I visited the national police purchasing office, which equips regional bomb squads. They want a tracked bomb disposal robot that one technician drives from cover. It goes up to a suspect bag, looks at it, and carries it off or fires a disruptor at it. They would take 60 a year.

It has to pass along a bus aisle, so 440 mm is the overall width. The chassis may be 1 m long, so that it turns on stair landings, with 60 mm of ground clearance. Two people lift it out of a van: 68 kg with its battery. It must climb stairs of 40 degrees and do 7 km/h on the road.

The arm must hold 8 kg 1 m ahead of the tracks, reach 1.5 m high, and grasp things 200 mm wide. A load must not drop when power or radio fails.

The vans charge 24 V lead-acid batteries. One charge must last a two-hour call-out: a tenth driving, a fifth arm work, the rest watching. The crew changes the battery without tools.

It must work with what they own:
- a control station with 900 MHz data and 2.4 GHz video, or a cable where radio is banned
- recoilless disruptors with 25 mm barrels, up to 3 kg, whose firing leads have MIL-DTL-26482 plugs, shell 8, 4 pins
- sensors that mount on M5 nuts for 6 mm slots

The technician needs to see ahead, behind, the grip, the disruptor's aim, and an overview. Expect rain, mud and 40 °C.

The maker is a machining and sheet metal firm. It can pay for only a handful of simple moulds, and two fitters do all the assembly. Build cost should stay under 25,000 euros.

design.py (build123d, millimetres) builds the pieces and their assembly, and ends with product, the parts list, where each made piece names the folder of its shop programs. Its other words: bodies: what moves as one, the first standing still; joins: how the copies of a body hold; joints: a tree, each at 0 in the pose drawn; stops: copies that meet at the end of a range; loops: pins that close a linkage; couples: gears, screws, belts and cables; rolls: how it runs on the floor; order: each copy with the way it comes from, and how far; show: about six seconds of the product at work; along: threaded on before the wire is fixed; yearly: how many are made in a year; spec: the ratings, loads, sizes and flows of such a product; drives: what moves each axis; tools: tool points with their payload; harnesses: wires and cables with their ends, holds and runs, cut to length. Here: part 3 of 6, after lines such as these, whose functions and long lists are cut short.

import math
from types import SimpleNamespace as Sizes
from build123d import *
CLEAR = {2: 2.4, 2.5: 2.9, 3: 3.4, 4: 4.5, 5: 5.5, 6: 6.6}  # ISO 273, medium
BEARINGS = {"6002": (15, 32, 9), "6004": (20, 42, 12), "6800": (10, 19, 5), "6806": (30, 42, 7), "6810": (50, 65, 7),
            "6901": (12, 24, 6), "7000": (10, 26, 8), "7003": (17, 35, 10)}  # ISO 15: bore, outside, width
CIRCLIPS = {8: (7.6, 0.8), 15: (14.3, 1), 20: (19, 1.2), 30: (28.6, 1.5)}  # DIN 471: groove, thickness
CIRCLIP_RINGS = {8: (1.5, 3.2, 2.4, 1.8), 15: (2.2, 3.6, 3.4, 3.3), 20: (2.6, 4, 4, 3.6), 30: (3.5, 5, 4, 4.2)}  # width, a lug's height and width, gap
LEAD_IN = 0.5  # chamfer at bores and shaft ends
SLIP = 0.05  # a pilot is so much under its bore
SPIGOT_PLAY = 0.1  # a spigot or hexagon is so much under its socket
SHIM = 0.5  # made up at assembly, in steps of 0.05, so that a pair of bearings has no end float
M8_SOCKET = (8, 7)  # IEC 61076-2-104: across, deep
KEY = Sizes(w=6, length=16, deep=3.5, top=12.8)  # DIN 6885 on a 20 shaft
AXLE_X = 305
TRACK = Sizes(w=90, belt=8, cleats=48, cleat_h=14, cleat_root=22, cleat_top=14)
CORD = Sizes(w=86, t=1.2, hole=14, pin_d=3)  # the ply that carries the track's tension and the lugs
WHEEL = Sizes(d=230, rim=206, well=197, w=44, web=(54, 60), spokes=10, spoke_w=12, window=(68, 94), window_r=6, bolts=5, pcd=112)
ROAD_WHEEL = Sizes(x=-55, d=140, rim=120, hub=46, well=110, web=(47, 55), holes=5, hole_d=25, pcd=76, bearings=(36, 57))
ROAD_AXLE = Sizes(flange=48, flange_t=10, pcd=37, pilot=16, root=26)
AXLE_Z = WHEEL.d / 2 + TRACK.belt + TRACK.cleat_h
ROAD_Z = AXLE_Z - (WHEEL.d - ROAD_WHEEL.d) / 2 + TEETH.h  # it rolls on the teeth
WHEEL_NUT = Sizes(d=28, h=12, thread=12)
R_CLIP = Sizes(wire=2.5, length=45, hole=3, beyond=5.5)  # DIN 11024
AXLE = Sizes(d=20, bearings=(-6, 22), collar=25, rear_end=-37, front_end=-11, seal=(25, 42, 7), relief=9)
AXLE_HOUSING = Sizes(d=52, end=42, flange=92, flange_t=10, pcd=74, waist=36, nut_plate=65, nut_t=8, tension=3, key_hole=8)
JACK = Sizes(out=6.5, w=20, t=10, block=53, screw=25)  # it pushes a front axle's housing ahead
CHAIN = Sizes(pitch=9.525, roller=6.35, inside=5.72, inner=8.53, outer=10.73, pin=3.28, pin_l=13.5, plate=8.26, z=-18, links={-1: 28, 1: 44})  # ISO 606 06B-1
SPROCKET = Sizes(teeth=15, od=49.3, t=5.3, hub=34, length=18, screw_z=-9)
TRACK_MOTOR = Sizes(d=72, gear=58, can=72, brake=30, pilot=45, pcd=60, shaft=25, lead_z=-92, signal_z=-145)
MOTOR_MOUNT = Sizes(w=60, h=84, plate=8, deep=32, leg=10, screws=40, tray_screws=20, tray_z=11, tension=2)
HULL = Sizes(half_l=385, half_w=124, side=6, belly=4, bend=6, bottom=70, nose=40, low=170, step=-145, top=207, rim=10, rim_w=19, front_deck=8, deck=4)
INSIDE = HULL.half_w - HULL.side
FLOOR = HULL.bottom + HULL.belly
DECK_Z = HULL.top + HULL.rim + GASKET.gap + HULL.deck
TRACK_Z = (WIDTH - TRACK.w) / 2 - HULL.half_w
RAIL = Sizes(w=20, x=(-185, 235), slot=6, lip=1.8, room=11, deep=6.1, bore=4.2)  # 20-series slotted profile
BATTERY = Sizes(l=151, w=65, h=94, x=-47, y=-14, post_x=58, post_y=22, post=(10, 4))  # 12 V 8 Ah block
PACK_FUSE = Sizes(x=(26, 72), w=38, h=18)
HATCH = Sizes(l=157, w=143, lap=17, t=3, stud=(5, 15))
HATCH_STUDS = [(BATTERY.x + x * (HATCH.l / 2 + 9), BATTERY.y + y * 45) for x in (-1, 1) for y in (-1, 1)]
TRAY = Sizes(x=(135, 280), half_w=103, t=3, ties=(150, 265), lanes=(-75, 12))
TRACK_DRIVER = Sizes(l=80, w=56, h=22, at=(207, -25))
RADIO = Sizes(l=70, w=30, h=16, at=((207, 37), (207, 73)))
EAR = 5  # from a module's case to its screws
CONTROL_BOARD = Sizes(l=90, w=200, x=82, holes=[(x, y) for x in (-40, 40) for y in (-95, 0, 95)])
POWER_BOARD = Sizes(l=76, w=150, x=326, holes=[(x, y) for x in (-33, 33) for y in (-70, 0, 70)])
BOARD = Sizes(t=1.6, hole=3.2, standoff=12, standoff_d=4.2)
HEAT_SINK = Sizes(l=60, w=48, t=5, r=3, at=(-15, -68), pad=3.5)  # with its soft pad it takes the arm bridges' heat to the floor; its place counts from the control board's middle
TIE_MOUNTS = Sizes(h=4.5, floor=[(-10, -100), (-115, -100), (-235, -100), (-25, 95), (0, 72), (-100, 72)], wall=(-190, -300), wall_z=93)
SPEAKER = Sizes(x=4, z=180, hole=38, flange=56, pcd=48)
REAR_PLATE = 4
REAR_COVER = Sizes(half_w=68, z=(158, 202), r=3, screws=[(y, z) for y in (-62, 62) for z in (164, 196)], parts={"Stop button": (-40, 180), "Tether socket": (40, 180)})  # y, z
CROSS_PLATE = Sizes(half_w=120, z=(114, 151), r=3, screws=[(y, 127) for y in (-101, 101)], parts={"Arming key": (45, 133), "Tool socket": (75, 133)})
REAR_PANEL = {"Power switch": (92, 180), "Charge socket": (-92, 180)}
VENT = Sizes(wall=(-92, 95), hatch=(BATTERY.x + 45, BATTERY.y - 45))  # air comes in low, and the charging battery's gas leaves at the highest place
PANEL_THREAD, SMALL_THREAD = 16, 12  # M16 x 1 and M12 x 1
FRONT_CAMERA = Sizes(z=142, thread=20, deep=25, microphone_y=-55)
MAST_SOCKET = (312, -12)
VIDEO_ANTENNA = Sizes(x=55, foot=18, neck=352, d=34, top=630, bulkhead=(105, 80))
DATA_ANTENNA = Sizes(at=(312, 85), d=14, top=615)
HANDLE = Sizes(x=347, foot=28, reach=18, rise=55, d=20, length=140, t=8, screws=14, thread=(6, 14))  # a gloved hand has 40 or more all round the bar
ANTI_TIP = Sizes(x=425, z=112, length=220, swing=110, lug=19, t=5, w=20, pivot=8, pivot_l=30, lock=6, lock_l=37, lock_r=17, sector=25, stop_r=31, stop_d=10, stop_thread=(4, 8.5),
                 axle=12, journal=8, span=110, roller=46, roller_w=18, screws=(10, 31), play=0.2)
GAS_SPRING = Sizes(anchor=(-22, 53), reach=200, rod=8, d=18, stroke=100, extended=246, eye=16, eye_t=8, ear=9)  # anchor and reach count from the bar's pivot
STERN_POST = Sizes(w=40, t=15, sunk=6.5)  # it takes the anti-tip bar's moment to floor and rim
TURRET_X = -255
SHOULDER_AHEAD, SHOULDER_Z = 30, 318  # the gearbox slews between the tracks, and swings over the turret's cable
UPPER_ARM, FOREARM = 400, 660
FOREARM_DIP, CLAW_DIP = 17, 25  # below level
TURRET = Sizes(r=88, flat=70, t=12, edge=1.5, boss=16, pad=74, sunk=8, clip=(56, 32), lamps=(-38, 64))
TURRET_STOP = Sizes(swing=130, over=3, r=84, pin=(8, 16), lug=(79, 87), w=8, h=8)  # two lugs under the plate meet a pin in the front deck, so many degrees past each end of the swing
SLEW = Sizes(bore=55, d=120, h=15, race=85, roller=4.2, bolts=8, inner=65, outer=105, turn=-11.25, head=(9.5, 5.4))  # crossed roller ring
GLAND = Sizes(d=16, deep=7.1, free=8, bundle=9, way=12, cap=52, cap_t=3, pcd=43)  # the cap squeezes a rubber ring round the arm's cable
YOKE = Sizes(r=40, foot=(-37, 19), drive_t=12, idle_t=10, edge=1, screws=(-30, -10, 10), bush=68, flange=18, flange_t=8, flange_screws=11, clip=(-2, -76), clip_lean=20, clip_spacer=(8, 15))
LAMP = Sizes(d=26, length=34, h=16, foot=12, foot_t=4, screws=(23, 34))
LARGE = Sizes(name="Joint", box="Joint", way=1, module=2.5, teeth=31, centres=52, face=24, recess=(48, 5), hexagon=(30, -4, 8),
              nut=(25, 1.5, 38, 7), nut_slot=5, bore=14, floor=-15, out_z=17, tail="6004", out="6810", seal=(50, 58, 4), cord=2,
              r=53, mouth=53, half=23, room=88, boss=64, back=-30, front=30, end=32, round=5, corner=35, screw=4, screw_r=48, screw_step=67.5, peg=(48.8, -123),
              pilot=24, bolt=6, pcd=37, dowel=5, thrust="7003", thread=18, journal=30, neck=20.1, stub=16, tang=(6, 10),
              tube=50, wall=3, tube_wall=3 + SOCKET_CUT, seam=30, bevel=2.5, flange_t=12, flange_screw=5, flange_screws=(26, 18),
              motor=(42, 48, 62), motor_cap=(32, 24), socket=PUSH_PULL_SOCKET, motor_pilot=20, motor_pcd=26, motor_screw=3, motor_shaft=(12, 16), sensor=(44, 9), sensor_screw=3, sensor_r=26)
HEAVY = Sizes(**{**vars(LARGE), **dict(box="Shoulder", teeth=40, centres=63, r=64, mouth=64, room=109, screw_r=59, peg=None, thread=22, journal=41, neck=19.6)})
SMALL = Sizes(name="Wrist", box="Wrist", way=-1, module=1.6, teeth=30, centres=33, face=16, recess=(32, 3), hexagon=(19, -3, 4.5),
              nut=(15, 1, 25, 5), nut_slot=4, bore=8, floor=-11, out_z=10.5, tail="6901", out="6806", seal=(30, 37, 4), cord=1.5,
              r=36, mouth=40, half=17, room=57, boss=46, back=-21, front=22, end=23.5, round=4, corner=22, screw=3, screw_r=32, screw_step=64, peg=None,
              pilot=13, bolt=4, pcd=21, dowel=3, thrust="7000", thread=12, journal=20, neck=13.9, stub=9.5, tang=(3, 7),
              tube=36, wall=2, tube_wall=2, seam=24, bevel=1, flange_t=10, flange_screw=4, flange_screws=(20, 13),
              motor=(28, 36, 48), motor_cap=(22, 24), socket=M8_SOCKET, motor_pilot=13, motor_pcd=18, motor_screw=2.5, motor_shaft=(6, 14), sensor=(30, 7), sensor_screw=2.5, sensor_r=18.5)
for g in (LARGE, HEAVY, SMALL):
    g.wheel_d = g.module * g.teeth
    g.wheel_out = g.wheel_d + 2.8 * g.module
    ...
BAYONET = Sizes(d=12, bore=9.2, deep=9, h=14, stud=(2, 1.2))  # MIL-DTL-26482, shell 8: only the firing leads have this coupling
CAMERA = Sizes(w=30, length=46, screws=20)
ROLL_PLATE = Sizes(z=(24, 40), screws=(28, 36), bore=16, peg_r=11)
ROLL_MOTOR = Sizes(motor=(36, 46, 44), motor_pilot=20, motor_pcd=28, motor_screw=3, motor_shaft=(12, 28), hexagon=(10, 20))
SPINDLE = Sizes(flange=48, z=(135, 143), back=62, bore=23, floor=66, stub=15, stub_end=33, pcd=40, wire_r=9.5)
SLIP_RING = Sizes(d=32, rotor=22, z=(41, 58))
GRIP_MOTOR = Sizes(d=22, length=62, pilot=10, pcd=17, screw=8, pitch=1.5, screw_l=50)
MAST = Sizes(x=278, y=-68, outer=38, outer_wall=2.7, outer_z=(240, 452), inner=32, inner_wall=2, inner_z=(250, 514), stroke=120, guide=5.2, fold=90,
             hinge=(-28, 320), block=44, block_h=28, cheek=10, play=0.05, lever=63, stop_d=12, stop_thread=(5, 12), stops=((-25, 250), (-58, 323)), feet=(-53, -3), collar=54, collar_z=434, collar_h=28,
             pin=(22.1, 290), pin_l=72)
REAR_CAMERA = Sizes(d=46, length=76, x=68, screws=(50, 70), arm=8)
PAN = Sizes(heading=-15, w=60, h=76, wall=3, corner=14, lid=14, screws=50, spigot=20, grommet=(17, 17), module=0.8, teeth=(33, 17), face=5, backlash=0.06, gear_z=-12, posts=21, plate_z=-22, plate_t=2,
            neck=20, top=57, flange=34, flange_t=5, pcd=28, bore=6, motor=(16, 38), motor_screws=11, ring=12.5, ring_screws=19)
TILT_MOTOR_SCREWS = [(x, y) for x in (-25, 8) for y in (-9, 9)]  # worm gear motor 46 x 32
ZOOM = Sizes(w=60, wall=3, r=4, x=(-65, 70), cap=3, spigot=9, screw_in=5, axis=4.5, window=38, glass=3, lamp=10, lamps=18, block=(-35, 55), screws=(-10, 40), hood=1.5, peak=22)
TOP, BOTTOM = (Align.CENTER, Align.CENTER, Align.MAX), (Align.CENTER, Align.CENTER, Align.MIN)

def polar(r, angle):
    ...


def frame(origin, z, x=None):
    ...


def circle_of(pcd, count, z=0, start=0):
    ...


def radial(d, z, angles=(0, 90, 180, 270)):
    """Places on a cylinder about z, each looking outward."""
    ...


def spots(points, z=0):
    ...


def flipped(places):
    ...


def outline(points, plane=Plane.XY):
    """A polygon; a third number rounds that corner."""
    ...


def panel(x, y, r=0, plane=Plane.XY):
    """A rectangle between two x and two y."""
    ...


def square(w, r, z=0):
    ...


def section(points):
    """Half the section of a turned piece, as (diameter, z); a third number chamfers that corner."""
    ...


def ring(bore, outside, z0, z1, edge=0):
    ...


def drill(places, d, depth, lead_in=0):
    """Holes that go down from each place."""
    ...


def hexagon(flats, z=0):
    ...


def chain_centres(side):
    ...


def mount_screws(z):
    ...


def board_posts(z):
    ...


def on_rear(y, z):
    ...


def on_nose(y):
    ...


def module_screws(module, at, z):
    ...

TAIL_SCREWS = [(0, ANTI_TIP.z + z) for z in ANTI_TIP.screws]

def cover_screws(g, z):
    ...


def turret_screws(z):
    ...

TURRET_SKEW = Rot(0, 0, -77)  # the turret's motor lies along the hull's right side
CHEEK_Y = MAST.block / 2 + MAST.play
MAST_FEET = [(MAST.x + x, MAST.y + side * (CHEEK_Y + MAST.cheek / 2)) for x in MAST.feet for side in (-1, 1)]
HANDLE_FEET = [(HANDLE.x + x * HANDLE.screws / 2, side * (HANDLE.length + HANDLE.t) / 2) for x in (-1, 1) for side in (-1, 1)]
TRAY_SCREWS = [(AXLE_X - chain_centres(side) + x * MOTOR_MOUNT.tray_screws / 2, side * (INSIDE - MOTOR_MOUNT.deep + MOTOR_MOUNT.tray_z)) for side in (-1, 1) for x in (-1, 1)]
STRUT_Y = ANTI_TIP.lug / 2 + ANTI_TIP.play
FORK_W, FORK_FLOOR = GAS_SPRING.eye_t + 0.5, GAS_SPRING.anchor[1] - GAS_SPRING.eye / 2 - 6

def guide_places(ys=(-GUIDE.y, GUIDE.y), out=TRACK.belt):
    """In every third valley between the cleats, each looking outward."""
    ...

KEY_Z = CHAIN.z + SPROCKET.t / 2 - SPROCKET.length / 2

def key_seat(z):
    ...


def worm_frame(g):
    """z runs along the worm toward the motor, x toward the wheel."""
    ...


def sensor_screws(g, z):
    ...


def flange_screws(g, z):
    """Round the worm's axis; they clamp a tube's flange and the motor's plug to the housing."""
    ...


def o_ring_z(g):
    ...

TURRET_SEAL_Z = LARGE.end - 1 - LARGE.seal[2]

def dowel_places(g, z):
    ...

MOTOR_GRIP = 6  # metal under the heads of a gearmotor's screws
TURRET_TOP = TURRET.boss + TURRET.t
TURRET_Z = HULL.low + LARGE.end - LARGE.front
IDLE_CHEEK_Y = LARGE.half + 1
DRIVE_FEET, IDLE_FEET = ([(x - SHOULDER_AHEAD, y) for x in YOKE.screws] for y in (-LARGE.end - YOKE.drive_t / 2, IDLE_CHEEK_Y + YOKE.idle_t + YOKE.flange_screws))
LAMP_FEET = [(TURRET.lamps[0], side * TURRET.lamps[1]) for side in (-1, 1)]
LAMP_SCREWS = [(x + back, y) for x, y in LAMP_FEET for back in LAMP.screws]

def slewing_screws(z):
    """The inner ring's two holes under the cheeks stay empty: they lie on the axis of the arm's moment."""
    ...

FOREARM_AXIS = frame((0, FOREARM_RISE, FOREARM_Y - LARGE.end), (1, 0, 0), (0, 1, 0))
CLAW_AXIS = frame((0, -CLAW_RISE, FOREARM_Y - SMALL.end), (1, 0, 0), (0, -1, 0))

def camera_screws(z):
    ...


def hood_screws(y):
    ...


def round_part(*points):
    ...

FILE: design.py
def make_circlip(d):
    (root, t), (wide, lug, lug_w, gap) = CIRCLIPS[d], CIRCLIP_RINGS[d]
    with BuildPart() as clip:
        with BuildSketch():
            with Locations((0, 0.2 * wide)):
                Circle(root / 2 + 0.8 * wide)
            Rectangle(gap + 2 * lug_w, d, align=(Align.CENTER, Align.MAX))
            Circle(root / 2 + lug, mode=Mode.INTERSECT)
            Circle(root / 2, mode=Mode.SUBTRACT)
            Rectangle(gap, d, align=(Align.CENTER, Align.MAX), mode=Mode.SUBTRACT)
        extrude(amount=t)
    return clip.part


def make_shaft_nut(g):
    thread, _, outside, high = g.nut
    with BuildPart() as nut:
        revolve(ring(thread, outside, 0, high, 0.5))
        with PolarLocations(outside / 2, 4):
            Box(4, g.nut_slot, high, align=BOTTOM, mode=Mode.SUBTRACT)
    return nut.part


def make_thumb_screw():
    return round_part((0, -12), (5, -12, 0.5), (5, 0), (10, 0), (10, 7.5), (20, 7.5, 0.5), (20, 11.5, 0.5), (0, 11.5))


def make_hatch_stud():
    d, length = HATCH.stud
    return round_part((0, 0), (d, 0), (d, length, 0.6), (0, length))


def make_hatch_nut():
    return round_part((5, 0), (10, 0), (10, 6.5), (20, 6.5), (20, 11.5), (5, 11.5))


def make_board_standoff():
    b = BOARD
    return round_part((0, 0), (b.standoff_d, 0), (b.standoff_d, b.standoff), (3, b.standoff), (3, b.standoff - 5), (0, b.standoff - 5))  # its hexagon head is clinched flush into the sheet


def make_thermal_pad():
    with BuildPart() as pad:
        Box(HEAT_SINK.l, HEAT_SINK.w, HEAT_SINK.pad, align=BOTTOM)
    return pad.part


def make_wheel_clip():
    d = R_CLIP.wire
    grip, loop, bend, y = (WHEEL_NUT.thread + d) / 2 + 0.05, 2.4 * d, 2 * d, 3.2 * d
    x = math.sqrt((grip + bend) ** 2 - y ** 2)
    back = -x - math.sqrt((bend + loop) ** 2 - (y - loop) ** 2)
    f, g, tip = loop / (loop + bend), grip / (grip + bend), R_CLIP.length + back - loop - d / 2
    with BuildPart() as clip:
        with BuildLine() as wire:
            Line((tip, 0), (back, 0))
            arc = TangentArc((back, 0), (back + f * (-x - back), loop + f * (y - loop)), tangent=(-1, 0))
            for end in ((-g * x, g * y), (g * x, g * y), (x + 0.77 * bend, y - 0.64 * bend)):
                arc = TangentArc(arc @ 1, end, tangent=arc % 1)
        with BuildSketch(Plane((tip, 0, 0), z_dir=(-1, 0, 0))):
            Circle(d / 2)
        sweep(path=wire.line)
    return clip.part


def make_track_cord():
    middle = WHEEL.d + TRACK.belt
    with BuildPart() as cord:
        with BuildSketch():
            SlotCenterToCenter(2 * AXLE_X, middle + CORD.t)
            SlotCenterToCenter(2 * AXLE_X, middle - CORD.t, mode=Mode.SUBTRACT)
        extrude(amount=CORD.w / 2, both=True)
        drill(guide_places(), CORD.hole, TRACK.belt)
    return cord.part


def make_pack_fuse():
    f = PACK_FUSE
    with BuildPart() as holder:
        extrude(panel(f.x, (-f.w / 2, f.w / 2), 2), f.h)
        fillet(holder.edges().group_by(Axis.Z)[-1], 1.5)
    return holder.part


def make_slot_nut():
    with BuildPart() as nut:
        extrude(outline([(-5.2, 0), (-5.2, -1.2), (-2.7, -3.7), (2.7, -3.7), (5.2, -1.2), (5.2, 0)], Plane.YZ), 6, both=True)
        Hole(2.5)
    return nut.part


def make_pan_standoff():
    with BuildPart() as post:
        extrude(hexagon(5.5), -PAN.plate_z - PAN.plate_t)
        Cylinder(1.5, 6, align=TOP)
        drill([Pos(0, 0, -PAN.plate_z - PAN.plate_t)], 3, 8)
    return post.part


def make_key():
    with BuildPart() as key:
        extrude(key_seat(0), KEY.w)
    return key.part


def make_grommet(g, t):
    return round_part((g.bore, -t - g.lip), (g.hole, -t - g.lip), (g.barb, -t), (g.hole, -t), (g.hole, 0), (g.flange, 0), (g.flange, g.lip, 0.6), (g.bore, g.lip))


def make_tube_grommet(g, d, wall):
    bore = d - 2 * wall
    with BuildPart() as grommet:  # as it lies in the wall of a tube about z
        for across, inside, outside in ((g.barb, bore - 2 * g.lip, bore), (g.hole, bore, d), (g.flange, d, d + 2 * g.lip)):
            with BuildPart():
                revolve(ring(inside, outside, -across, across).rotate(Axis.Z, 180))
                extrude(Plane.YZ * Face(Wire.make_circle(across / 2), [Wire.make_circle(g.bore / 2)]), d, mode=Mode.INTERSECT)
    return grommet.part


def clip_eye(d):
    """Where the cable lies in a P-clip, from its screw."""
    return -d / 2 - 7, 0, d / 2 + 1.2


def make_p_clip(d):
    x, _, z = clip_eye(d)
    with BuildPart() as clip:
        extrude(panel((x, 5), (-5, 5)), 2.4)
        with Locations(frame((x, 0, z), (0, 1, 0))):
            Cylinder(z, 10)
            Cylinder(d / 2, 10, mode=Mode.SUBTRACT)
        Hole(2.15)
    return clip.part


def make_tie_mount():
    with BuildPart() as mount:
        extrude(square(19, 2), 1.5)
        extrude(square(8, 1), TIE_MOUNTS.h)
        with Locations((0, 0, 1.5)):
            Box(4.6, 10, 2, align=BOTTOM, mode=Mode.SUBTRACT)
    return mount.part


def make_clamping_lever():
    with BuildPart() as lever:
        revolve(section([(0, -MAST.lever), (8, -MAST.lever, 0.8), (8, 0), (13.5, 0), (13.5, 5), (18, 5), (17, 27, 2), (0, 27)]))
        extrude(outline([(0, 14), (63, 32, 2), (63, 39, 2), (0, 25)], Plane.XZ), 5, both=True)
    return lever.part


def make_lock_pin(length):  # two balls behind the far plate keep it in until its button is pressed
    return round_part((0, -length), (ANTI_TIP.lock, -length, 1), (ANTI_TIP.lock, 0), (10, 0), (10, 2), (18, 2, 2), (18, 15, 2), (6, 15), (6, 18.5), (0, 18.5))


def spring_eye():
    g = GAS_SPRING
    with Locations(Rot(90, 0, 0)):
        Cylinder(g.eye / 2, g.eye_t)
        Cylinder(ANTI_TIP.pivot / 2 + 0.05, g.eye_t, mode=Mode.SUBTRACT)


SPRING_TUBE = GAS_SPRING.extended - GAS_SPRING.stroke - GAS_SPRING.eye  # from its eye to its mouth


def make_gas_spring():
    g = GAS_SPRING
    with BuildPart() as tube:
        revolve(section([(0, 6), (g.eye_t - 1, 6), (g.eye_t - 1, 11), (g.d, 11, 2), (g.d, SPRING_TUBE, 1), (g.rod + 0.1, SPRING_TUBE), (g.rod + 0.1, g.eye), (0, g.eye)]))
        spring_eye()
    return tube.part


def make_gas_spring_rod():
    g = GAS_SPRING
    with BuildPart() as rod:
        revolve(section([(0, 6), (g.eye_t - 1, 6), (g.rod, 11), (g.rod, SPRING_TUBE), (0, SPRING_TUBE)]))
        spring_eye()
    return rod.part


CHAIN_R = CHAIN.pitch / 2 / math.sin(math.pi / SPROCKET.teeth)


def make_sprocket():
    s, seat = SPROCKET, 0.51 * CHAIN.roller
    with BuildPart() as sprocket:
        with BuildSketch():
            Circle(s.od / 2)
            with PolarLocations(CHAIN_R, s.teeth):
                Circle(seat, mode=Mode.SUBTRACT)
                Polygon(polar(seat - 0.02, -118), (3, -5.2), (3, 5.2), polar(seat - 0.02, 118), align=None, mode=Mode.SUBTRACT)
        extrude(amount=s.t / 2, both=True)
        revolve(ring(0, s.hub, s.t / 2 - s.length, 0))
        Hole(AXLE.d / 2)
        extrude(panel((0, KEY.top), (-KEY.w / 2, KEY.w / 2)), s.length, both=True, mode=Mode.SUBTRACT)
        drill(radial(s.hub, s.screw_z, (0,)), 5, s.hub / 2)
    return sprocket.part


def make_chain(side):
    c, centres, step = CHAIN, chain_centres(side), 360 / SPROCKET.teeth
    run = centres / c.pitch
    half = [Vector(k * c.pitch, CHAIN_R) if k < run else Vector(centres, 0) + polar(CHAIN_R, 90 - (k - run) * step) for k in range(c.links[side] // 2)]
    pins = half + [Vector(centres, 0) - p for p in half]
    links = [Location((p + q) / 2, (0, 0, math.degrees(math.atan2(q.Y - p.Y, q.X - p.X)))) for p, q in zip(pins, pins[1:] + pins[:1])]
    with BuildPart() as chain:
        with Locations(*pins):
            Cylinder(c.pin / 2, c.pin_l)
            Cylinder(c.roller / 2, c.inside)
        for plates, z0, z1 in ((links[::2], c.inside / 2, c.inner / 2), (links[1::2], c.inner / 2 + 0.05, c.outer / 2)):
            with BuildSketch(Plane.XY.offset(z0), Plane.XY.offset(-z1)):
                with Locations(*plates):
                    SlotCenterToCenter(c.pitch, c.plate)
            extrude(amount=z1 - z0)
    return chain.part


def make_track_motor():
    m = TRACK_MOTOR
    back, end = -m.gear - m.can, -m.gear - m.can - m.brake
    with BuildPart() as motor:  # gearbox, motor, and the cover over brake and encoder
        revolve(section([(0, end), (m.d - 6, end, 3), (m.d - 6, back), (m.d - 2, back), (m.d - 2, -m.gear), (m.d, -m.gear), (m.d, 0, 1), (m.pilot - SLIP, 0), (m.pilot - SLIP, 3), (0, 3)]))
        drill([Pos(0, 0, 3)], AXLE.d + 0.1, 23)
        drill(circle_of(m.pcd, 4, 0, 45), 5, 10)
    return motor.part


MOTOR_FACE = -HULL.side - MOTOR_MOUNT.deep


def make_track_motor_shaft():
    with BuildPart() as shaft:
        revolve(ring(0, AXLE.d, -20, TRACK_MOTOR.shaft, 1))
        extrude(key_seat(KEY_Z - MOTOR_FACE), KEY.w, mode=Mode.SUBTRACT)
    return shaft.part


def gearmotor_case(d, gear, can, pilot):
    return section([(0, -gear - can), (d - 1, -gear - can, 1), (d - 1, -gear), (d, -gear), (d, 0, 0.4), (pilot - SLIP, 0), (pilot - SLIP, 2), (0, 2)])


def make_gearmotor(g):
    with BuildPart() as motor:
        revolve(gearmotor_case(*g.motor, g.motor_pilot))
        drill([Pos(0, 0, 2)], g.motor_shaft[0] + 0.1, 12)
        drill([Pos(0, 0, -7)], g.motor_shaft[0] + 4.1, 3)
        drill(circle_of(g.motor_pcd, 4, 0, 45), g.motor_screw, 7)
    return motor.part


def motor_socket(g):
    return radial(g.motor_cap[0], g.motor_z - g.socket_z, (0,))[0]


def make_arm_motor(g):
    back = -sum(g.motor[1:])
    with BuildPart() as motor:  # the cap holds the socket, and the brake if there is one
        add(make_gearmotor(g))
        revolve(section([(0, back - g.motor_cap[1]), (g.motor_cap[0], back - g.motor_cap[1], 1), (g.motor_cap[0], back), (0, back)]))
        drill([motor_socket(g)], *g.socket)
    return motor.part


ROLL_SOCKET = frame((0, 0, -sum(ROLL_MOTOR.motor[1:])), (0, 0, -1))


def make_roll_motor():
    with BuildPart() as motor:
        add(make_gearmotor(ROLL_MOTOR))
        drill([ROLL_SOCKET], *M8_SOCKET)
    return motor.part


def collared_shaft(d, length):
    return section([(0, -10), (d + 4, -10), (d + 4, -7), (d, -7), (d, length, LEAD_IN), (0, length)])


def make_roll_motor_shaft():
    (d, length), (flats, driving) = ROLL_MOTOR.motor_shaft, ROLL_MOTOR.hexagon
    with BuildPart() as shaft:
        revolve(collared_shaft(d, length - driving))
        extrude(hexagon(flats - SPIGOT_PLAY, length - driving), driving)
    return shaft.part


def make_gearmotor_shaft(g):
    d, length = g.motor_shaft
    with BuildPart() as shaft:
        revolve(collared_shaft(d, length))
        with Locations(*[(side * (d + g.tang[0]) / 2, 0, length) for side in (-1, 1)]):
            Box(d, d, g.tang[1], align=TOP, mode=Mode.SUBTRACT)
    return shaft.part


def make_angle_sensor(g):
    with BuildPart() as sensor:
        with BuildSketch():
            SlotCenterToCenter(2 * g.sensor_r, 8)
        extrude(amount=-2)
        revolve(ring(0, g.sensor[0], -g.sensor[1], 0, 0.5))
        Hole(BEARINGS[g.tail][0] / 2 + 3.05)
        drill(circle_of(2 * g.sensor_r, 2), CLEAR[g.sensor_screw], 2)
    return sensor.part


def make_sensor_rotor(g):
    d = BEARINGS[g.tail][0]
    return round_part((d + SLIP, -g.sensor[1]), (d + 6, -g.sensor[1]), (d + 6, 0), (d + SLIP, 0))


def make_slip_ring():
    s = SLIP_RING
    with BuildPart() as stator:
        revolve(ring(s.rotor + 0.1, s.d, *s.z, 0.5))
        revolve(ring(SPINDLE.stub + 1, s.d - 2, s.z[0] - 1, s.z[0]))
        with Locations((ROLL_PLATE.peg_r, 0, s.z[0])):
            Cylinder(1.5, 2.8, align=TOP)
    return stator.part


def make_slip_ring_rotor():
    s = SLIP_RING
    return round_part((SPINDLE.stub + SLIP, s.z[0] + 0.1), (s.rotor, s.z[0] + 0.1), (s.rotor, s.z[1]), (SPINDLE.stub + SLIP, s.z[1]))


def make_grip_motor():
    m = GRIP_MOTOR
    with BuildPart() as motor:
        revolve(gearmotor_case(m.d, m.length / 2, m.length / 2, m.pilot))
        drill([Pos(0, 0, 2)], 6.1, 12)
        drill(circle_of(m.pcd, 2, 0, 90), 3, 7)
    return motor.part


def make_grip_screw():
    m = GRIP_MOTOR
    return round_part((0, -10), (6, -10), (6, 2.1), (m.screw, 2.1), (m.screw, m.screw_l, 0.8), (0, m.screw_l))


def make_pan_motor():
    with BuildPart() as motor:
        revolve(gearmotor_case(PAN.motor[0], PAN.motor[1] / 2, PAN.motor[1] / 2, 6))
        drill([Pos(0, 0, 2)], 3.1, 8)
        drill(circle_of(PAN.motor_screws, 2, 0, 90), 2, 5)
    return motor.part


def flatted_shaft(d, inside, length):
    with BuildPart() as shaft:
        revolve(ring(0, d, -inside, length, 0.3))
        extrude(panel((d / 2 - 0.5, d), (-d, d), 0, Plane.XY.offset(3)), length, mode=Mode.SUBTRACT)
    return shaft.part


def make_capsule_ring():
    with BuildPart() as stator:
        revolve(ring(0, PAN.ring, -20, PAN.plate_t))
        with BuildSketch():
            SlotCenterToCenter(PAN.ring_screws, 6, rotation=90)
        extrude(amount=-2)
        drill(circle_of(PAN.ring_screws, 2, 0, 90), CLEAR[2], 2)
        drill([Pos(0, 0, PAN.plate_t)], PAN.bore + 0.1, 12)
    return stator.part


def make_capsule_rotor():
    return round_part((0, -10), (PAN.bore, -10), (PAN.bore, 14, 0.3), (0, 14))


def make_tilt_motor():
    with BuildPart() as motor:
        extrude(panel((-31.5, 14.5), (-16, 16), 3), -25)
        with Locations(frame((-31.5, 0, -12.5), (-1, 0, 0))):
            Cylinder(12.2, 31, align=BOTTOM)
        Cylinder(5, 0.8, align=BOTTOM)
        drill([Pos(0, 0, 0.8)], 6.1, 20.8)
        drill(spots(TILT_MOTOR_SCREWS), 3, 5)
    return motor.part


def make_zoom_block():
    c, top = ZOOM, ZOOM.w / 2 - ZOOM.wall
    with BuildPart() as block:
        extrude(panel((2 * c.axis - top, top), (-21, 21), 4, Plane.YZ.offset(c.block[0])), c.block[1] - c.block[0])
        with Locations(frame((c.block[1], c.axis, 0), (1, 0, 0))):
            Cylinder(16, 12, align=BOTTOM)
        drill([frame((c.block[1] + 12, c.axis, 0), (1, 0, 0))], 24, 3, 2)
        drill(hood_screws(top), 4, 8)
    return block.part


def make_arm_camera():
    c = CAMERA
    with BuildPart() as camera:  # it looks along x and is screwed on by its side at z = 0
        extrude(panel((-c.w / 2, c.w / 2), (-c.w, 0), 4, Plane.YZ), c.length / 2, both=True)
        with Locations(frame((c.length / 2, 0, -c.w / 2), (1, 0, 0))):
            Cylinder(c.w / 2 - 1, 10, align=BOTTOM)
        drill([frame((c.length / 2 + 10, 0, -c.w / 2), (1, 0, 0))], 22, 4)
        drill(camera_screws(0), 3, 7)
    return camera.part


def make_rear_camera():
    c = REAR_CAMERA
    with BuildPart() as camera:  # it looks along z; its foot is at +x
        revolve(section([(0, -c.length / 2), (c.d, -c.length / 2, 8), (c.d, c.length / 2, 1), (c.d - 6, c.length / 2), (22, c.length / 2 - 2), (22, c.length / 2 - 4), (0, c.length / 2 - 4)]))
        extrude(panel((-7, 7), (c.screws[0] - c.x - 7, c.screws[1] - c.x + 7), 3, Plane.YZ), c.d / 2 + 2)
        drill([frame((c.d / 2 + 2, 0, x - c.x), (1, 0, 0)) for x in c.screws], 4, 9)
    return camera.part


def make_front_camera():
    c = FRONT_CAMERA
    return round_part((0, -c.deep), (c.thread, -c.deep, 1), (c.thread, 0), (36, 0), (36, 16, 2), (22, 16), (22, 12), (0, 12))


def make_turret_lamp():
    with BuildPart() as lamp:
        extrude(panel((0, LAMP.screws[1] + 5), (-LAMP.foot / 2, LAMP.foot / 2), 2), LAMP.foot_t)
        Cylinder(LAMP.foot / 2 + 1, LAMP.h, align=BOTTOM)
        drill(spots([(x, 0) for x in LAMP.screws], LAMP.foot_t), CLEAR[4], LAMP.foot_t)
        with Locations(frame((0, 0, LAMP.h), (1, 0, 0), (0, 1, 0))):
            Cylinder(LAMP.d / 2, LAMP.length)
        drill([frame((-LAMP.length / 2, 0, LAMP.h), (-1, 0, 0))], 22, 3)
    return lamp.part


def panel_part(thread, deep, *head):
    """A sealed part that screws into the hull's wall, with a hexagon under its head."""
    with BuildPart() as part:
        revolve(section([(0, -deep), (thread, -deep, 0.5), (thread, 3), *head]))
        extrude(hexagon(thread + 4), 3)
    return part.part


SOCKET_DEEP, SWITCH_DEEP, VENT_DEEP, SOCKET_H, PLUG_H, LASER_L = 12, 26, 7, 10, 42, 40


def make_socket():
    return panel_part(PANEL_THREAD, SOCKET_DEEP, (PANEL_THREAD, SOCKET_H, 0.5), (12, SOCKET_H), (12, 3), (0, 3))  # IEC 61076-2-101, M12


def make_mast_plug():
    return round_part((0, 4), (12, 4), (12, SOCKET_H), (16, SOCKET_H), (16, 20), (14, 20), (14, 32), (9, PLUG_H), (0, PLUG_H))


def make_power_switch():
    return panel_part(PANEL_THREAD, SWITCH_DEEP, (13, 3), (13, 5, 0.5), (0, 5))


def make_arming_key():
    with BuildPart() as switch:
        add(panel_part(PANEL_THREAD, SWITCH_DEEP, (PANEL_THREAD, 6, 1), (0, 6)))
        with Locations((0, 0, 6)):
            Box(1.5, 7, 12, align=TOP, mode=Mode.SUBTRACT)
    return switch.part


def make_vent():
    with BuildPart() as vent:  # a membrane under its cap passes gas and keeps water out
        add(panel_part(SMALL_THREAD, VENT_DEEP, (SMALL_THREAD, 5.5), (17, 5.5), (17, 8, 1), (0, 8)))
        drill([Pos(0, 0, 5.5)], 7, 5.5 + VENT_DEEP)
        drill(radial(SMALL_THREAD, 4.25), 2, 4)
    return vent.part


def make_camera_socket():
    with BuildPart() as socket:
        add(panel_part(M8_SOCKET[0], VENT_DEEP, (0, 3)))
        drill([Pos(0, 0, 3)], M8_SOCKET[0] - 2, M8_SOCKET[1])
    return socket.part


def bayonet(mouth):
    b = BAYONET
    with Locations(*[mouth * place for place in radial(b.d - 1, -3, (90, 210, 330))]):
        Cylinder(b.stud[0] / 2, b.stud[1] + 0.5, align=BOTTOM)
    drill([mouth], b.bore, b.deep)


def make_tool_socket():
    with BuildPart() as socket:
        add(panel_part(PANEL_THREAD, SOCKET_DEEP, (BAYONET.d, 3), (BAYONET.d, BAYONET.h, LEAD_IN), (0, BAYONET.h)))
        bayonet(Pos(0, 0, BAYONET.h))
    return socket.part


def make_arm_tool_socket():
    with BuildPart() as socket:
        revolve(ring(0, BAYONET.d, -BAYONET.deep, LASER_L, LEAD_IN))
        bayonet(Pos(0, 0, -BAYONET.deep) * Rot(180, 0, 0))
    return socket.part


def make_stop_button():
    return panel_part(PANEL_THREAD, SWITCH_DEEP, (PANEL_THREAD, 13), (30, 15), (30, 22), (20, 27), (0, 27))


def make_microphone():
    return panel_part(SMALL_THREAD, SOCKET_DEEP, (SMALL_THREAD, 6, 1), (0, 6))

def make_coax_bulkhead():
    return panel_part(SMALL_THREAD, SOCKET_DEEP, (6.35, 3), (6.35, SOCKET_H), (0, SOCKET_H))  # SMA


def make_data_antenna():
    a, high = DATA_ANTENNA, DATA_ANTENNA.top - DECK_Z
    return panel_part(SMALL_THREAD, SOCKET_DEEP, (a.d + 2, 3), (a.d + 2, 95), (a.d, 105), (a.d - 2, high, 2), (0, high))


def make_video_antenna():
    a, foot = VIDEO_ANTENNA, DECK_Z + RAIL.w
    neck, top = a.neck - foot, a.top - foot
    return round_part((0, -5.5), (5, -5.5), (5, 0), (a.foot + 2, 0), (a.foot + 2, 40), (a.foot, 42), (a.foot, neck - 20), (a.d - 4, neck), (a.d + 2, neck), (a.d + 2, neck + 12), (a.d - 2, neck + 12), (a.d, top, 3), (0, top))


def make_speaker():
    s = SPEAKER
    with BuildPart() as speaker:
        revolve(section([(0, -20), (24, -20), (s.hole - 1, -8), (s.hole - 1, 0), (s.flange, 0), (s.flange, 3, 0.5), (s.hole, 3), (14, 0.5), (0, 2.5)]))
        drill(circle_of(s.pcd, 3, 3, 30), CLEAR[3], 3)
    return speaker.part


def make_module(m):
    with BuildPart() as module:
        extrude(panel((-m.l / 2 - EAR - 4, m.l / 2 + EAR + 4), (-m.w / 2, m.w / 2), 3), 2)
        extrude(panel((-m.l / 2, m.l / 2), (-m.w / 2, m.w / 2), 2), m.h)
        with Locations((0, 0, m.h)), GridLocations(1, 6, 1, m.w // 6 - 1):  # fins
            Box(m.l, 3, 3, align=TOP, mode=Mode.SUBTRACT)
        drill(module_screws(m, (0, 0), 2), CLEAR[3], 2)
    return module.part


def make_battery():
    b = BATTERY
    with BuildPart() as block:
        extrude(panel((-b.l / 2, b.l / 2), (-b.w / 2, b.w / 2), 3), b.h)
        with Locations(*[(b.post_x, side * b.post_y, b.h) for side in (-1, 1)]):  # their M5 bolts come with the block
            Cylinder(b.post[0] / 2, b.post[1], align=BOTTOM)
    return block.part


# ---------------------------------------------------------------- where each copy goes, and in what order

PLACES, BODIES, JOINS = {}, {"hull": []}, []
JOINTS, COUPLES, DRIVES = [], [], []
UP, DOWN = (0, 0, 1), (0, 0, -1)


def spot(place, x=0, y=0, z=0):
    return [round(v, 3) for v in (place * Pos(x, y, z)).position]


def toward(place, x, y, z):
    return [round(v, 5) for v in (place * Pos(x, y, z)).position - place.position]


def new_copy(name, body, place):
    PLACES.setdefault(name, []).append(place)
    BODIES.setdefault(body, []).append(f"{name}-{len(PLACES[name])}")
    return BODIES[body][-1]


def join(kind, copy, *others):
    JOINS.extend([copy, other, kind] for other in others)
    return copy


def bedded(copy, on):
    return join("glue", copy, on)  # non-setting sealant, which only keeps water out of the hull: threads hold the piece


def joint(name, on, moves, place, axis=UP, kind="hinge", **words):
    JOINTS.append({"name": name, "type": kind, "on": on, "moves": moves, "at": spot(place), "axis": toward(place, *axis), **words})


class Bench:
    """A sub-assembly, step by step. `way` is the side that a copy comes from, in its own coordinates."""

    def __init__(self, name, body):
        self.name, self.body, self.steps = name, body, []

    def step(self, copies, place, way, travel, words):
        self.steps.append({"put": copies, **({"from": toward(place, *way), "travel": travel} if self.steps and "in_place" not in words and "path" not in words else {}), **words})

    def fit(self, name, place, way=UP, travel=60, body=None, **words):
        copy = new_copy(name, body or self.body, place)
        self.step([copy], place, way, travel, words)
        return copy

    def unit(self, parts, place, way=UP, travel=60, turn=0):
        """The two parts of one bought unit, as {name: body}; the second may be turned."""
        copies = [new_copy(name, body, at) for (name, body), at in zip(parts.items(), (place, place * Rot(0, 0, turn)))]
        self.step(copies, place, way, travel, {})
        return copies

    def bearing(self, size, inner, outer, place, way=UP, travel=60):
        return self.unit({f"Bearing {size} inner ring": inner, f"Bearing {size} outer ring": outer}, place, way, travel)

    def glazed(self, name, place, lens, way=UP, travel=60, body=None):
        copy = self.fit(name, place, way, travel, body)
        self.steps[-1]["put"].append(join("glue", new_copy(f"{name} lens", body or self.body, place * lens), copy))
        return copy

    def several(self, name, base, places, body=None, way=UP, travel=60):
        sides = {}
        for place in places:
            sides.setdefault(tuple(toward(base * place, *way)), []).append(new_copy(name, body or self.body, base * place))
        self.steps += [{"put": copies, "from": list(side), "travel": travel} for side, copies in sides.items()]
        return [copy for copies in sides.values() for copy in copies]

    def screws(self, name, base, places, body=None, clear=2):
        return self.several(name, base, places, body, UP, int(name.rpartition("x")[2]) + clear)

    def take(self, other, place=Location(), way=UP, travel=100, **words):
        self.step([f"@{other.name}"], place, way, travel, words)
        self.steps.insert(-1, {"group": other.name, "steps": other.steps})


def gearbox(name, g, box, link, case, output, motor, cover_screw, slewing=False):
    """One worm gearbox, packed with grease: its housing belongs to the body `case`; its shaft belongs to `output`, and ends at the place `link`.
    Under a slewing ring the shaft has no front bearing, and its tail bearing floats."""
    rotor, along, clocked, tail_z = f"{name} worm", box * worm_frame(g), link * Pos(0, 0, -g.end), g.floor - BEARINGS[g.tail][2]
    turn = g.way * g.teeth * (box.inverse() * clocked).orientation.Z % 360  # of the worm, in mesh
    axle = Bench(f"{name} shaft", output)
    shaft = axle.fit(f"{g.name} shaft", clocked)
    for at in dowel_places(g, g.end - 2 * g.dowel):
        join("press", axle.fit(f"Dowel {g.dowel}", clocked * at), shaft)
    wheel = axle.fit(f"{g.box} worm wheel", clocked, DOWN)
    axle.fit(f"{g.name} lock nut", clocked * Pos(0, 0, g.hub_z - g.nut[3]), DOWN)
    join("press", axle.bearing(g.tail, output, case, box * Pos(0, 0, tail_z), DOWN)[0], shaft)
    if not slewing:
        join("press", axle.bearing(g.out, output, case, box * Pos(0, 0, g.out_z))[0], shaft)

    lid = Bench(f"{name} cover", case)
    cover = lid.fit("Turret cover" if slewing else f"{g.box} cover", box)
    join("press", lid.fit(f"{g.name} seal", box * Pos(0, 0, TURRET_SEAL_Z if slewing else g.front - g.seal[2])), cover)
    lid.fit(f"{g.box} O-ring", box * Pos(0, 0, o_ring_z(g)), DOWN)

    drive = Bench(f"{name} motor", case)
    by = drive.unit({motor: case, f"{motor} shaft": rotor}, along * Pos(0, 0, g.motor_z) * Rot(180, 0, 0), turn=-turn)
    drive.fit(f"{g.name} motor plug", along * Pos(0, 0, g.mouth), DOWN)
    drive.screws(f"Cap screw M{g.motor_screw}x12", along, flipped(circle_of(g.motor_pcd, 4, g.motor_z - MOTOR_GRIP, 45)))

    bench = Bench(f"{name} gearbox", case)
    housing = bench.fit(f"{g.box} housing", box)
    if slewing:
        join("press", bench.fit(f"Dowel {g.dowel}", box * Pos(*polar(*g.peg), g.half - 2 * g.dowel)), housing)
    else:
        bench.fit(f"Shim {g.tail}", box * Pos(0, 0, tail_z - SHIM))
    # The far bearing is pressed into the empty housing and the near one onto the worm alone, so that no press bears on their balls. Their other rings slide, and the motor's plug shuts them in
    join("press", bench.bearing(g.thrust, rotor, case, along * Pos(0, 0, -g.shim_z), travel=130)[1], housing)
    bench.take(axle, box)
    spindle = Bench(f"{name} worm with bearing", rotor)
    screw = spindle.fit(f"{g.box} worm", along * Rot(0, 0, turn))
    join("press", spindle.bearing(g.thrust, rotor, case, along * Pos(0, 0, g.shim_z) * Rot(180, 0, 0), DOWN)[0], screw)
    bench.take(spindle, along, travel=130, lead=g.lead, at=spot(along))
    bench.fit(f"Shim {g.thrust}", along * Pos(0, 0, g.shim_z))
    bench.take(lid, box)
    bench.screws(cover_screw, box, cover_screws(g, g.front - g.screw))
    bench.take(drive, along)
    sensor = bench.unit({f"{g.name} angle sensor": case, f"{g.name} angle sensor rotor": output}, box * Pos(0, 0, g.back), DOWN)
    join("glue", sensor[1], shaft)  # retaining compound
    bench.screws(f"Cap screw M{g.sensor_screw}x8", box, sensor_screws(g, g.back - 2))
    joint(rotor, case, rotor, box * Pos(-g.centres, 0), (0, 1, 0))
    bench.by, bench.mesh, bench.along, bench.ratio = by, [screw, wheel], along, g.teeth
    return bench


def worm_drive(name, bench, sense, rated, peak, speed, **words):
    COUPLES.append({"follows": f"{name} worm", "drive": name, "ratio": sense * bench.ratio, "between": bench.mesh})
    DRIVES.append({"joint": name, "by": bench.by, "rated": rated, "peak": peak, "speed": speed, **words})


def on_side(side, x, z):
    return frame((x, side * HULL.half_w, z), (0, side, 0), (-side, 0, 0))


def upright(x, y, z):
    """For a plate that is drawn as seen from the left."""
    return frame((x, y, z), (0, -1, 0), (1, 0, 0))


ORIGIN = Location()
robot = Bench("robot", "hull")

# All screws but those turned by hand get a locking and sealing compound, and the lids, caps and grommets of arm and mast a bead of sealant

# The hull is TIG welded
weldment = Bench("hull weldment", "hull")
belly = weldment.fit("Belly", ORIGIN)
join("weld", weldment.fit("Battery well", Pos(BATTERY.x, BATTERY.y, FLOOR), travel=160), belly)
POST_AT = on_rear(0, 0) * Pos(0, 0, -HULL.belly) * Rot(0, 180, 0)
stern_post = join("weld", weldment.fit("Stern post", POST_AT), belly)
sides = [join("weld", weldment.fit(name, upright(0, y, 0), way), belly) for name, y, way in (("Left side", -INSIDE, UP), ("Right side", HULL.half_w, DOWN))]
front_deck = join("weld", weldment.fit("Front deck", Pos(TURRET_X, 0, HULL.low)), belly, *sides)
bulkhead = join("weld", weldment.fit("Bulkhead", frame((HULL.step, 0, HULL.low), (1, 0, 0), (0, 1, 0)), (0, 1, 0)), front_deck, *sides)
join("weld", weldment.fit("Deck rim", Pos(0, 0, HULL.top)), belly, bulkhead, stern_post, *sides)
JACKS = {side: frame((-AXLE_X, side * (HULL.half_w + JACK.out), AXLE_Z), (1, 0, 0), (0, side, 0)) for side in (-1, 1)}
for plate, at in zip(sides, JACKS.values()):
    join("weld", weldment.fit("Tension block", at * Pos(0, 0, JACK.block), (1, 0, 0)), plate)
robot.take(weldment)
for post in board_posts(HULL.bottom):
    join("press", robot.fit("Board standoff", post, DOWN), belly)

for x, y in TIE_MOUNTS.floor:
    join("glue", robot.fit("Tie mount", Pos(x, y, FLOOR), path=[[0, 0, 40], [CONTROL_BOARD.x - x, -y, 0], [0, 0, 120]]), belly)
for x in TIE_MOUNTS.wall:
    join("glue", robot.fit("Tie mount", upright(x, INSIDE, TIE_MOUNTS.wall_z), path=[[0, -30, 0], [CONTROL_BOARD.x - x, 0, 20], [0, 0, 160]]), sides[1])
bedded(robot.glazed("Front camera", on_nose(0), Pos(0, 0, 12)), belly)
bedded(robot.fit("Microphone", on_nose(FRONT_CAMERA.microphone_y)), belly)
SPEAKER_AT = on_side(-1, SPEAKER.x, SPEAKER.z)
bedded(robot.fit("Speaker", SPEAKER_AT), sides[0])
robot.screws("Button screw M3x8", SPEAKER_AT, circle_of(SPEAKER.pcd, 3, 3, 30))
REAR = on_rear(0, 0)
for name, sizes in (("Rear cover", REAR_COVER), ("Cross plate", CROSS_PLATE)):
    bedded(robot.fit(name, REAR), belly)
    robot.screws("Button screw M4x10", REAR, spots(sizes.screws, REAR_PLATE))
bedded(robot.fit("Vent", on_rear(*VENT.wall)), belly)

# The anti-tip bar is pinned to its bracket and its spring on the bench
TAIL = upright(ANTI_TIP.x, 0, ANTI_TIP.z)
ROD_EYE, TUBE_EYE, LOCK_PIN = TAIL * Pos(*GAS_SPRING.anchor), TAIL * Pos(0, GAS_SPRING.reach), TAIL * Pos(0, ANTI_TIP.lock_r, STRUT_Y + ANTI_TIP.t)
ROD_AT, TUBE_AT = (frame(a.position, b.position - a.position, (b.position - a.position).cross(Vector(0, 1, 0))) for a, b in ((ROD_EYE, TUBE_EYE), (TUBE_EYE, ROD_EYE)))
bar, halves, centred = Bench("anti-tip bar", "anti-tip bar"), {"left": Rot(), "right": Rot(0, 180, 0)}, Pos(0, 0, -ANTI_TIP.pivot_l / 2)
axle = bar.fit("Tail axle", TAIL * Pos(0, ANTI_TIP.length))
struts = [join("press", bar.fit("Tail strut", TAIL * half * Pos(0, 0, STRUT_Y), travel=80), axle) for half in halves.values()]
bar.fit("Tail stop", TAIL * Pos(0, ANTI_TIP.stop_r, -STRUT_Y), (1, 0, 0))
bar.screws("Button screw M4x12", TAIL * Pos(0, ANTI_TIP.stop_r), [half * Pos(0, 0, STRUT_Y + ANTI_TIP.t) for half in halves.values()])
bracket = bedded(bar.fit("Tail bracket", TAIL, (-1, 0, 0), body="hull"), "Cross plate-1")
bar.step([new_copy("Gas spring", "spring tube", TUBE_AT), new_copy("Gas spring rod", "spring rod", ROD_AT)], TAIL, (1, 0, 0), 60, {})  # pinned with the bar let down
join("press", bar.fit("Tail pivot", ROD_EYE * centred, body="hull"), bracket)
bar.several("Eye spacer", TUBE_EYE, [half * Pos(0, 0, FORK_W / 2) for half in (Rot(), Rot(180, 0, 0))], way=(1, 0, 0))
for at in (TAIL, TUBE_EYE):
    join("press", bar.fit("Tail pivot", at * centred), *struts)
for name, half in halves.items():
    at = TAIL * half * Pos(0, ANTI_TIP.length, ANTI_TIP.span / 2)
    bar.fit("Tail roller", at * Pos(0, 0, ANTI_TIP.play / 2), body=f"{name} tail roller")
    join("snap", bar.fit("Circlip 8", at * Pos(0, 0, ANTI_TIP.roller_w + ANTI_TIP.play)), axle)
bar.fit("Lock pin", LOCK_PIN, body="lock pin")
robot.take(bar, way=(1, 0, 0))
robot.screws("Cap screw M6x30", POST_AT, spots(TAIL_SCREWS, STERN_POST.t - STERN_POST.sunk), clear=40)

# Axles
SIDES = {"left": -1, "right": 1}
KEYWAYS = {"left": (18, 78), "right": (6, 90)}  # where the motor's and the axle's sprocket have them
AXLES, MOTORS, ROAD_AXLES, DRIVEN = {}, {}, {}, {}
for name, side in SIDES.items():
    for end, x, turn in (("front", -AXLE_X, 0), ("rear", AXLE_X, KEYWAYS[name][1])):
        body, wall = f"{name} {end} wheel", on_side(side, x, AXLE_Z)
        AXLES[body] = at = wall * Rot(0, 0, turn)
        unit = Bench(f"{name} {end} axle", "hull")
        axle = unit.fit(f"{end.title()} axle", at, body=body)
        join("press", unit.bearing("6004", body, "hull", wall * Pos(0, 0, AXLE.bearings[1]), DOWN, 90)[0], axle)
        housing = bedded(unit.fit("Axle housing", wall, DOWN, 90), sides[side > 0])
        join("press", unit.bearing("6004", body, "hull", wall * Pos(0, 0, AXLE.bearings[0]), DOWN)[0], axle)
        join("press", unit.fit("Axle seal", wall * Pos(0, 0, AXLE_HOUSING.end - AXLE.seal[2])), housing)
        join("snap", unit.fit("Circlip 20", at * Pos(0, 0, AXLE.bearings[0] - CIRCLIPS[AXLE.d][1]), DOWN, body=body), axle)
        if end == "rear":
            unit.fit("Key", at * Pos(0, 0, KEY_Z), (1, 0, 0), body=body)
            DRIVEN[name] = unit.fit("Sprocket", at * Pos(0, 0, CHAIN.z), DOWN, body=body)
            unit.screws("Set screw M5x5", at, radial(AXLE.d + 2 * (KEY.w - KEY.deep + 5), CHAIN.z + SPROCKET.screw_z, (0,)), body)
        robot.take(unit, wall)
        if end == "front":
            robot.fit("Nut plate", wall * Pos(0, 0, -HULL.side - AXLE_HOUSING.nut_t), path=[[0, -side * 10, 0], [240, 0, 0], [0, -side * 25, 0], [0, 0, 160]])
        robot.screws("Cap screw M6x25" if end == "front" else "Cap screw M6x16", wall, circle_of(AXLE_HOUSING.pcd, 4, AXLE_HOUSING.flange_t, 45))
        joint(f"{name} track" if end == "rear" else body, "hull", body, Pos(x, side * (HULL.half_w + TRACK_Z), AXLE_Z), (0, -1, 0))
    robot.screws(f"Cap screw M6x{JACK.screw}", JACKS[side], [Pos(0, 0, AXLE_HOUSING.flange / 2 + JACK.screw)])  # it takes the slack out of the track, and the housing's screws keep it so; a tooth jumps only with 10 of slack
    ROAD_AXLES[name] = wall = on_side(side, ROAD_WHEEL.x, ROAD_Z)
    bedded(robot.fit("Road axle", wall), sides[side > 0])
    robot.screws("Button screw M5x16", wall, circle_of(ROAD_AXLE.pcd, 4, ROAD_AXLE.flange_t, 45))

# Turret drive: it slides in under the front deck; the slewing ring on its cover carries the arm
TURRET_AT = Pos(TURRET_X, 0, TURRET_Z)
TURRET_BOX = Pos(TURRET_X, 0, HULL.low - LARGE.front) * TURRET_SKEW
turret = gearbox("turret", LARGE, TURRET_BOX, TURRET_AT, "hull", "turret", "Turret motor", "Cap screw M4x12", slewing=True)
turret.screws("Cap screw M5x12", turret.along, flange_screws(LARGE, LARGE.tube_z))
robot.take(turret, path=[[0, 0, -10], [0, -15, 0], [225, 0, 0], [0, 0, 200]])
bedded("Turret cover-1", front_deck)
robot.screws("Button screw M6x14", TURRET_BOX, turret_screws(LARGE.front + HULL.front_deck))
join("press", robot.fit("Turret stop pin", Pos(TURRET_X + TURRET_STOP.r, 0, HULL.low)), front_deck)  # with sealing compound
robot.unit({"Slewing outer ring": "hull", "Slewing inner ring": "turret"}, TURRET_AT * TURRET_SKEW, turn=-TURRET_SKEW.orientation.Z)
robot.screws("Cap screw M5x18", TURRET_AT * TURRET_SKEW, circle_of(SLEW.outer, SLEW.bolts, SLEW.h - SLEW.head[1], SLEW.turn))
GUIDE_AT = TURRET_AT * Pos(0, 0, LARGE.tail_end - LARGE.end)
join("glue", robot.fit("Cable guide", GUIDE_AT, DOWN, body="turret"), "Joint shaft-1")  # silicone, which pulls free

# Track motors and chains
for name, side in SIDES.items():
    rotor, wall = f"{name} motor", on_side(side, AXLE_X - chain_centres(side), AXLE_Z)
    MOTORS[name] = face = wall * Pos(0, 0, MOTOR_FACE)
    at, unit = wall * Rot(0, 0, KEYWAYS[name][0]), Bench(f"{name} drive", "hull")
    by = [unit.fit("Track motor", face), new_copy("Track motor shaft", rotor, at * Pos(0, 0, MOTOR_FACE))]
    unit.steps[0]["put"] = by
    bedded(unit.fit("Motor mount", face), sides[side > 0])
    unit.screws("Button screw M5x16", face, circle_of(TRACK_MOTOR.pcd, 4, MOTOR_MOUNT.plate, 45))
    unit.fit("Key", at * Pos(0, 0, KEY_Z), (1, 0, 0), 10, body=rotor)
    driver = unit.fit("Sprocket", at * Pos(0, 0, CHAIN.z), body=rotor)
    unit.screws("Set screw M5x5", at, radial(AXLE.d + 2 * (KEY.w - KEY.deep + 5), CHAIN.z + SPROCKET.screw_z, (0,)), rotor)
    robot.take(unit, path=[[0, -side * 20, 0], [0, 0, 160]])
    robot.screws("Button screw M5x16", wall, mount_screws(0))
    chain = robot.fit(f"{name.title()} chain", (wall if side < 0 else on_side(side, AXLE_X, AXLE_Z)) * Pos(0, 0, CHAIN.z), in_place="wound")  # laid round its sprockets and closed by a connecting link
    joint(rotor, "hull", rotor, Pos(wall.position), (0, -1, 0))
    COUPLES.append({"follows": rotor, "drive": f"{name} track", "between": [driver, DRIVEN[name]], "belt": chain})
    DRIVES.append({"joint": f"{name} track", "by": by, "rated": 24, "peak": 60, "speed": 1050, "brake": True})

# Electronics
BOARD_Z = HULL.bottom + BOARD.standoff
SINK_AT = Pos(CONTROL_BOARD.x, 0, FLOOR) * Pos(*HEAT_SINK.at)
sink = join("glue", robot.fit("Heat sink", SINK_AT, travel=150), belly)  # heat-conducting epoxy
join("glue", robot.fit("Thermal pad", SINK_AT * Pos(0, 0, HEAT_SINK.t), travel=150), sink)  # by its adhesive side; the board squeezes it
for name, board in (("Control board", CONTROL_BOARD), ("Power board", POWER_BOARD)):
    robot.fit(name, Pos(board.x, 0, BOARD_Z), travel=150)
    robot.screws("Button screw M3x6", Pos(board.x, 0, BOARD_Z), spots(board.holes, BOARD.t))
PANEL = {name: on_rear(*at) for name, at in REAR_PANEL.items()}
for name, place in PANEL.items():
    bedded(robot.fit(name, place), belly)
for plate, sizes in (("Rear cover-1", REAR_COVER), ("Cross plate-1", CROSS_PLATE)):
    for name, at in sizes.parts.items():
        PANEL[name] = REAR * Pos(*at, REAR_PLATE)
        bedded(robot.fit(name, PANEL[name]), plate)
TRAY_AT = Pos(0, 0, AXLE_Z + MOTOR_MOUNT.h / 2 + TRAY.t)
robot.fit("Electronics tray", TRAY_AT * Pos(0, 0, -TRAY.t))
robot.screws("Button screw M4x10", TRAY_AT, spots(TRAY_SCREWS))
for name, module, at in (("Track driver", TRACK_DRIVER, TRACK_DRIVER.at), ("Data radio", RADIO, RADIO.at[0]), ("Video radio", RADIO, RADIO.at[1])):
    robot.fit(name, TRAY_AT * Pos(*at))
    robot.screws("Button screw M3x6", TRAY_AT, module_screws(module, at, 2))

# Deck, with the mast's foot and the handle's lugs screwed on from below
DECK = Pos(0, 0, DECK_Z)
deck = Bench("deck", "hull")
plate = deck.fit("Deck", DECK * Pos(0, 0, -HULL.deck))
for at in spots(HATCH_STUDS, DECK_Z - HULL.deck):
    join("press", deck.fit("Hatch stud", at, DOWN), plate)
bedded(deck.fit("Mast cheek", upright(MAST.x, MAST.y - CHEEK_Y, DECK_Z), (0, 1, 0)), plate)
bedded(deck.fit("Tapped mast cheek", upright(MAST.x, MAST.y + CHEEK_Y + MAST.cheek, DECK_Z), (0, 1, 0)), plate)
deck.screws("Button screw M5x16", DECK, flipped(spots(MAST_FEET, -HULL.deck)))
for x, z in MAST.stops:
    at = upright(MAST.x + x, MAST.y + CHEEK_Y, z)
    deck.fit("Mast stop", at, (-1, 0, 0))
    deck.screws("Button screw M5x20", at, [Pos(0, 0, 2 * CHEEK_Y + MAST.cheek), *flipped([Pos(0, 0, -MAST.cheek)])])
for y in (-HANDLE.length / 2, HANDLE.length / 2 + HANDLE.t):
    bedded(deck.fit("Handle lug", upright(HANDLE.x, y, DECK_Z), (0, 1, 0)), plate)
deck.screws("Cap screw M4x12", DECK, flipped(spots(HANDLE_FEET, -HULL.deck)))
bedded(deck.fit("Mast socket", DECK * Pos(*MAST_SOCKET)), plate)
bedded(deck.fit("Coax bulkhead", DECK * Pos(*VIDEO_ANTENNA.bulkhead)), plate)
bedded(deck.fit("Data antenna", DECK * Pos(*DATA_ANTENNA.at)), plate)

# Arm
SHOULDER = upright(TURRET_X - SHOULDER_AHEAD, 0, SHOULDER_Z)
UPPER = Pos(TURRET_X - SHOULDER_AHEAD - HEAVY.centres, 0, SHOULDER_Z)
ELBOW = SHOULDER * Pos(LARGE.centres - HEAVY.centres, UPPER_ARM) * Rot(180, 0, 0)
FORE = ELBOW * Rot(0, 0, 180 - FOREARM_DIP) * Pos(0, 0, LARGE.end)
FORE_TUBE = FORE * FOREARM_AXIS
WRIST = FORE_TUBE * frame((SMALL.centres, 0, FOREARM), (0, -1, 0), (1, 0, 0))
HAND = WRIST * Rot(0, 0, 90 + CLAW_DIP - FOREARM_DIP) * Pos(0, 0, SMALL.end)
CLAW = HAND * CLAW_AXIS

shoulder = gearbox("shoulder", HEAVY, SHOULDER, SHOULDER * Pos(0, 0, LARGE.end), "upper arm", "turret", "Shoulder motor", "Cap screw M4x12")
yoke = Bench("yoke", "turret")
yoke.fit("Turret plate", TURRET_AT)
yoke.fit("Drive cheek", SHOULDER * Pos(0, 0, LARGE.end), (0, 1, 0))
yoke.screws("Cap screw M6x20", TURRET_AT, flipped(spots(DRIVE_FEET, TURRET.boss + 6.5)))
robot.take(yoke)
robot.screws("Cap screw M5x20", TURRET_AT, slewing_screws(TURRET_TOP - 5.5), "turret")
robot.screws("Cap screw M6x30", TURRET_AT, circle_of(LARGE.pcd, 6, TURRET_TOP - TURRET.sunk), "turret")
GLAND_AT = TURRET_AT * Pos(0, 0, TURRET_TOP)
robot.fit("Turret cable seal", GLAND_AT * Pos(0, 0, -GLAND.deep), body="turret")
robot.fit("Gland cap", GLAND_AT, body="turret")
robot.screws("Button screw M3x10", GLAND_AT, circle_of(GLAND.pcd, 3, GLAND.cap_t, 90), "turret")
robot.take(shoulder, SHOULDER, DOWN)
robot.screws("Cap screw M6x20", SHOULDER, circle_of(LARGE.pcd, 6, LARGE.end + YOKE.drive_t), "turret")
idle, at = Bench("idle cheek", "turret"), SHOULDER * Pos(0, 0, -IDLE_CHEEK_Y - YOKE.idle_t)
join("press", idle.fit("Idle cheek", at), idle.fit("Cheek bush", at))
robot.take(idle, SHOULDER, DOWN)
robot.screws("Cap screw M6x20", TURRET_AT, spots(IDLE_FEET, TURRET_TOP + YOKE.flange_t), "turret")
for at in spots(LAMP_FEET, TURRET_TOP):
    robot.glazed("Turret lamp", TURRET_AT * at, frame((3 - LAMP.length / 2, 0, LAMP.h), (-1, 0, 0)), travel=30, body="turret")
robot.screws("Button screw M4x12", TURRET_AT, spots(LAMP_SCREWS, TURRET_TOP + LAMP.foot_t), "turret")
at = SHOULDER * Pos(*YOKE.clip, -IDLE_CHEEK_Y - YOKE.idle_t) * Rot(0, 0, YOKE.clip_lean) * Rot(0, 180, 0)
CHEEK_CLIP = at * Pos(0, 0, YOKE.clip_spacer[1])
robot.fit("Clip spacer", at, body="turret")
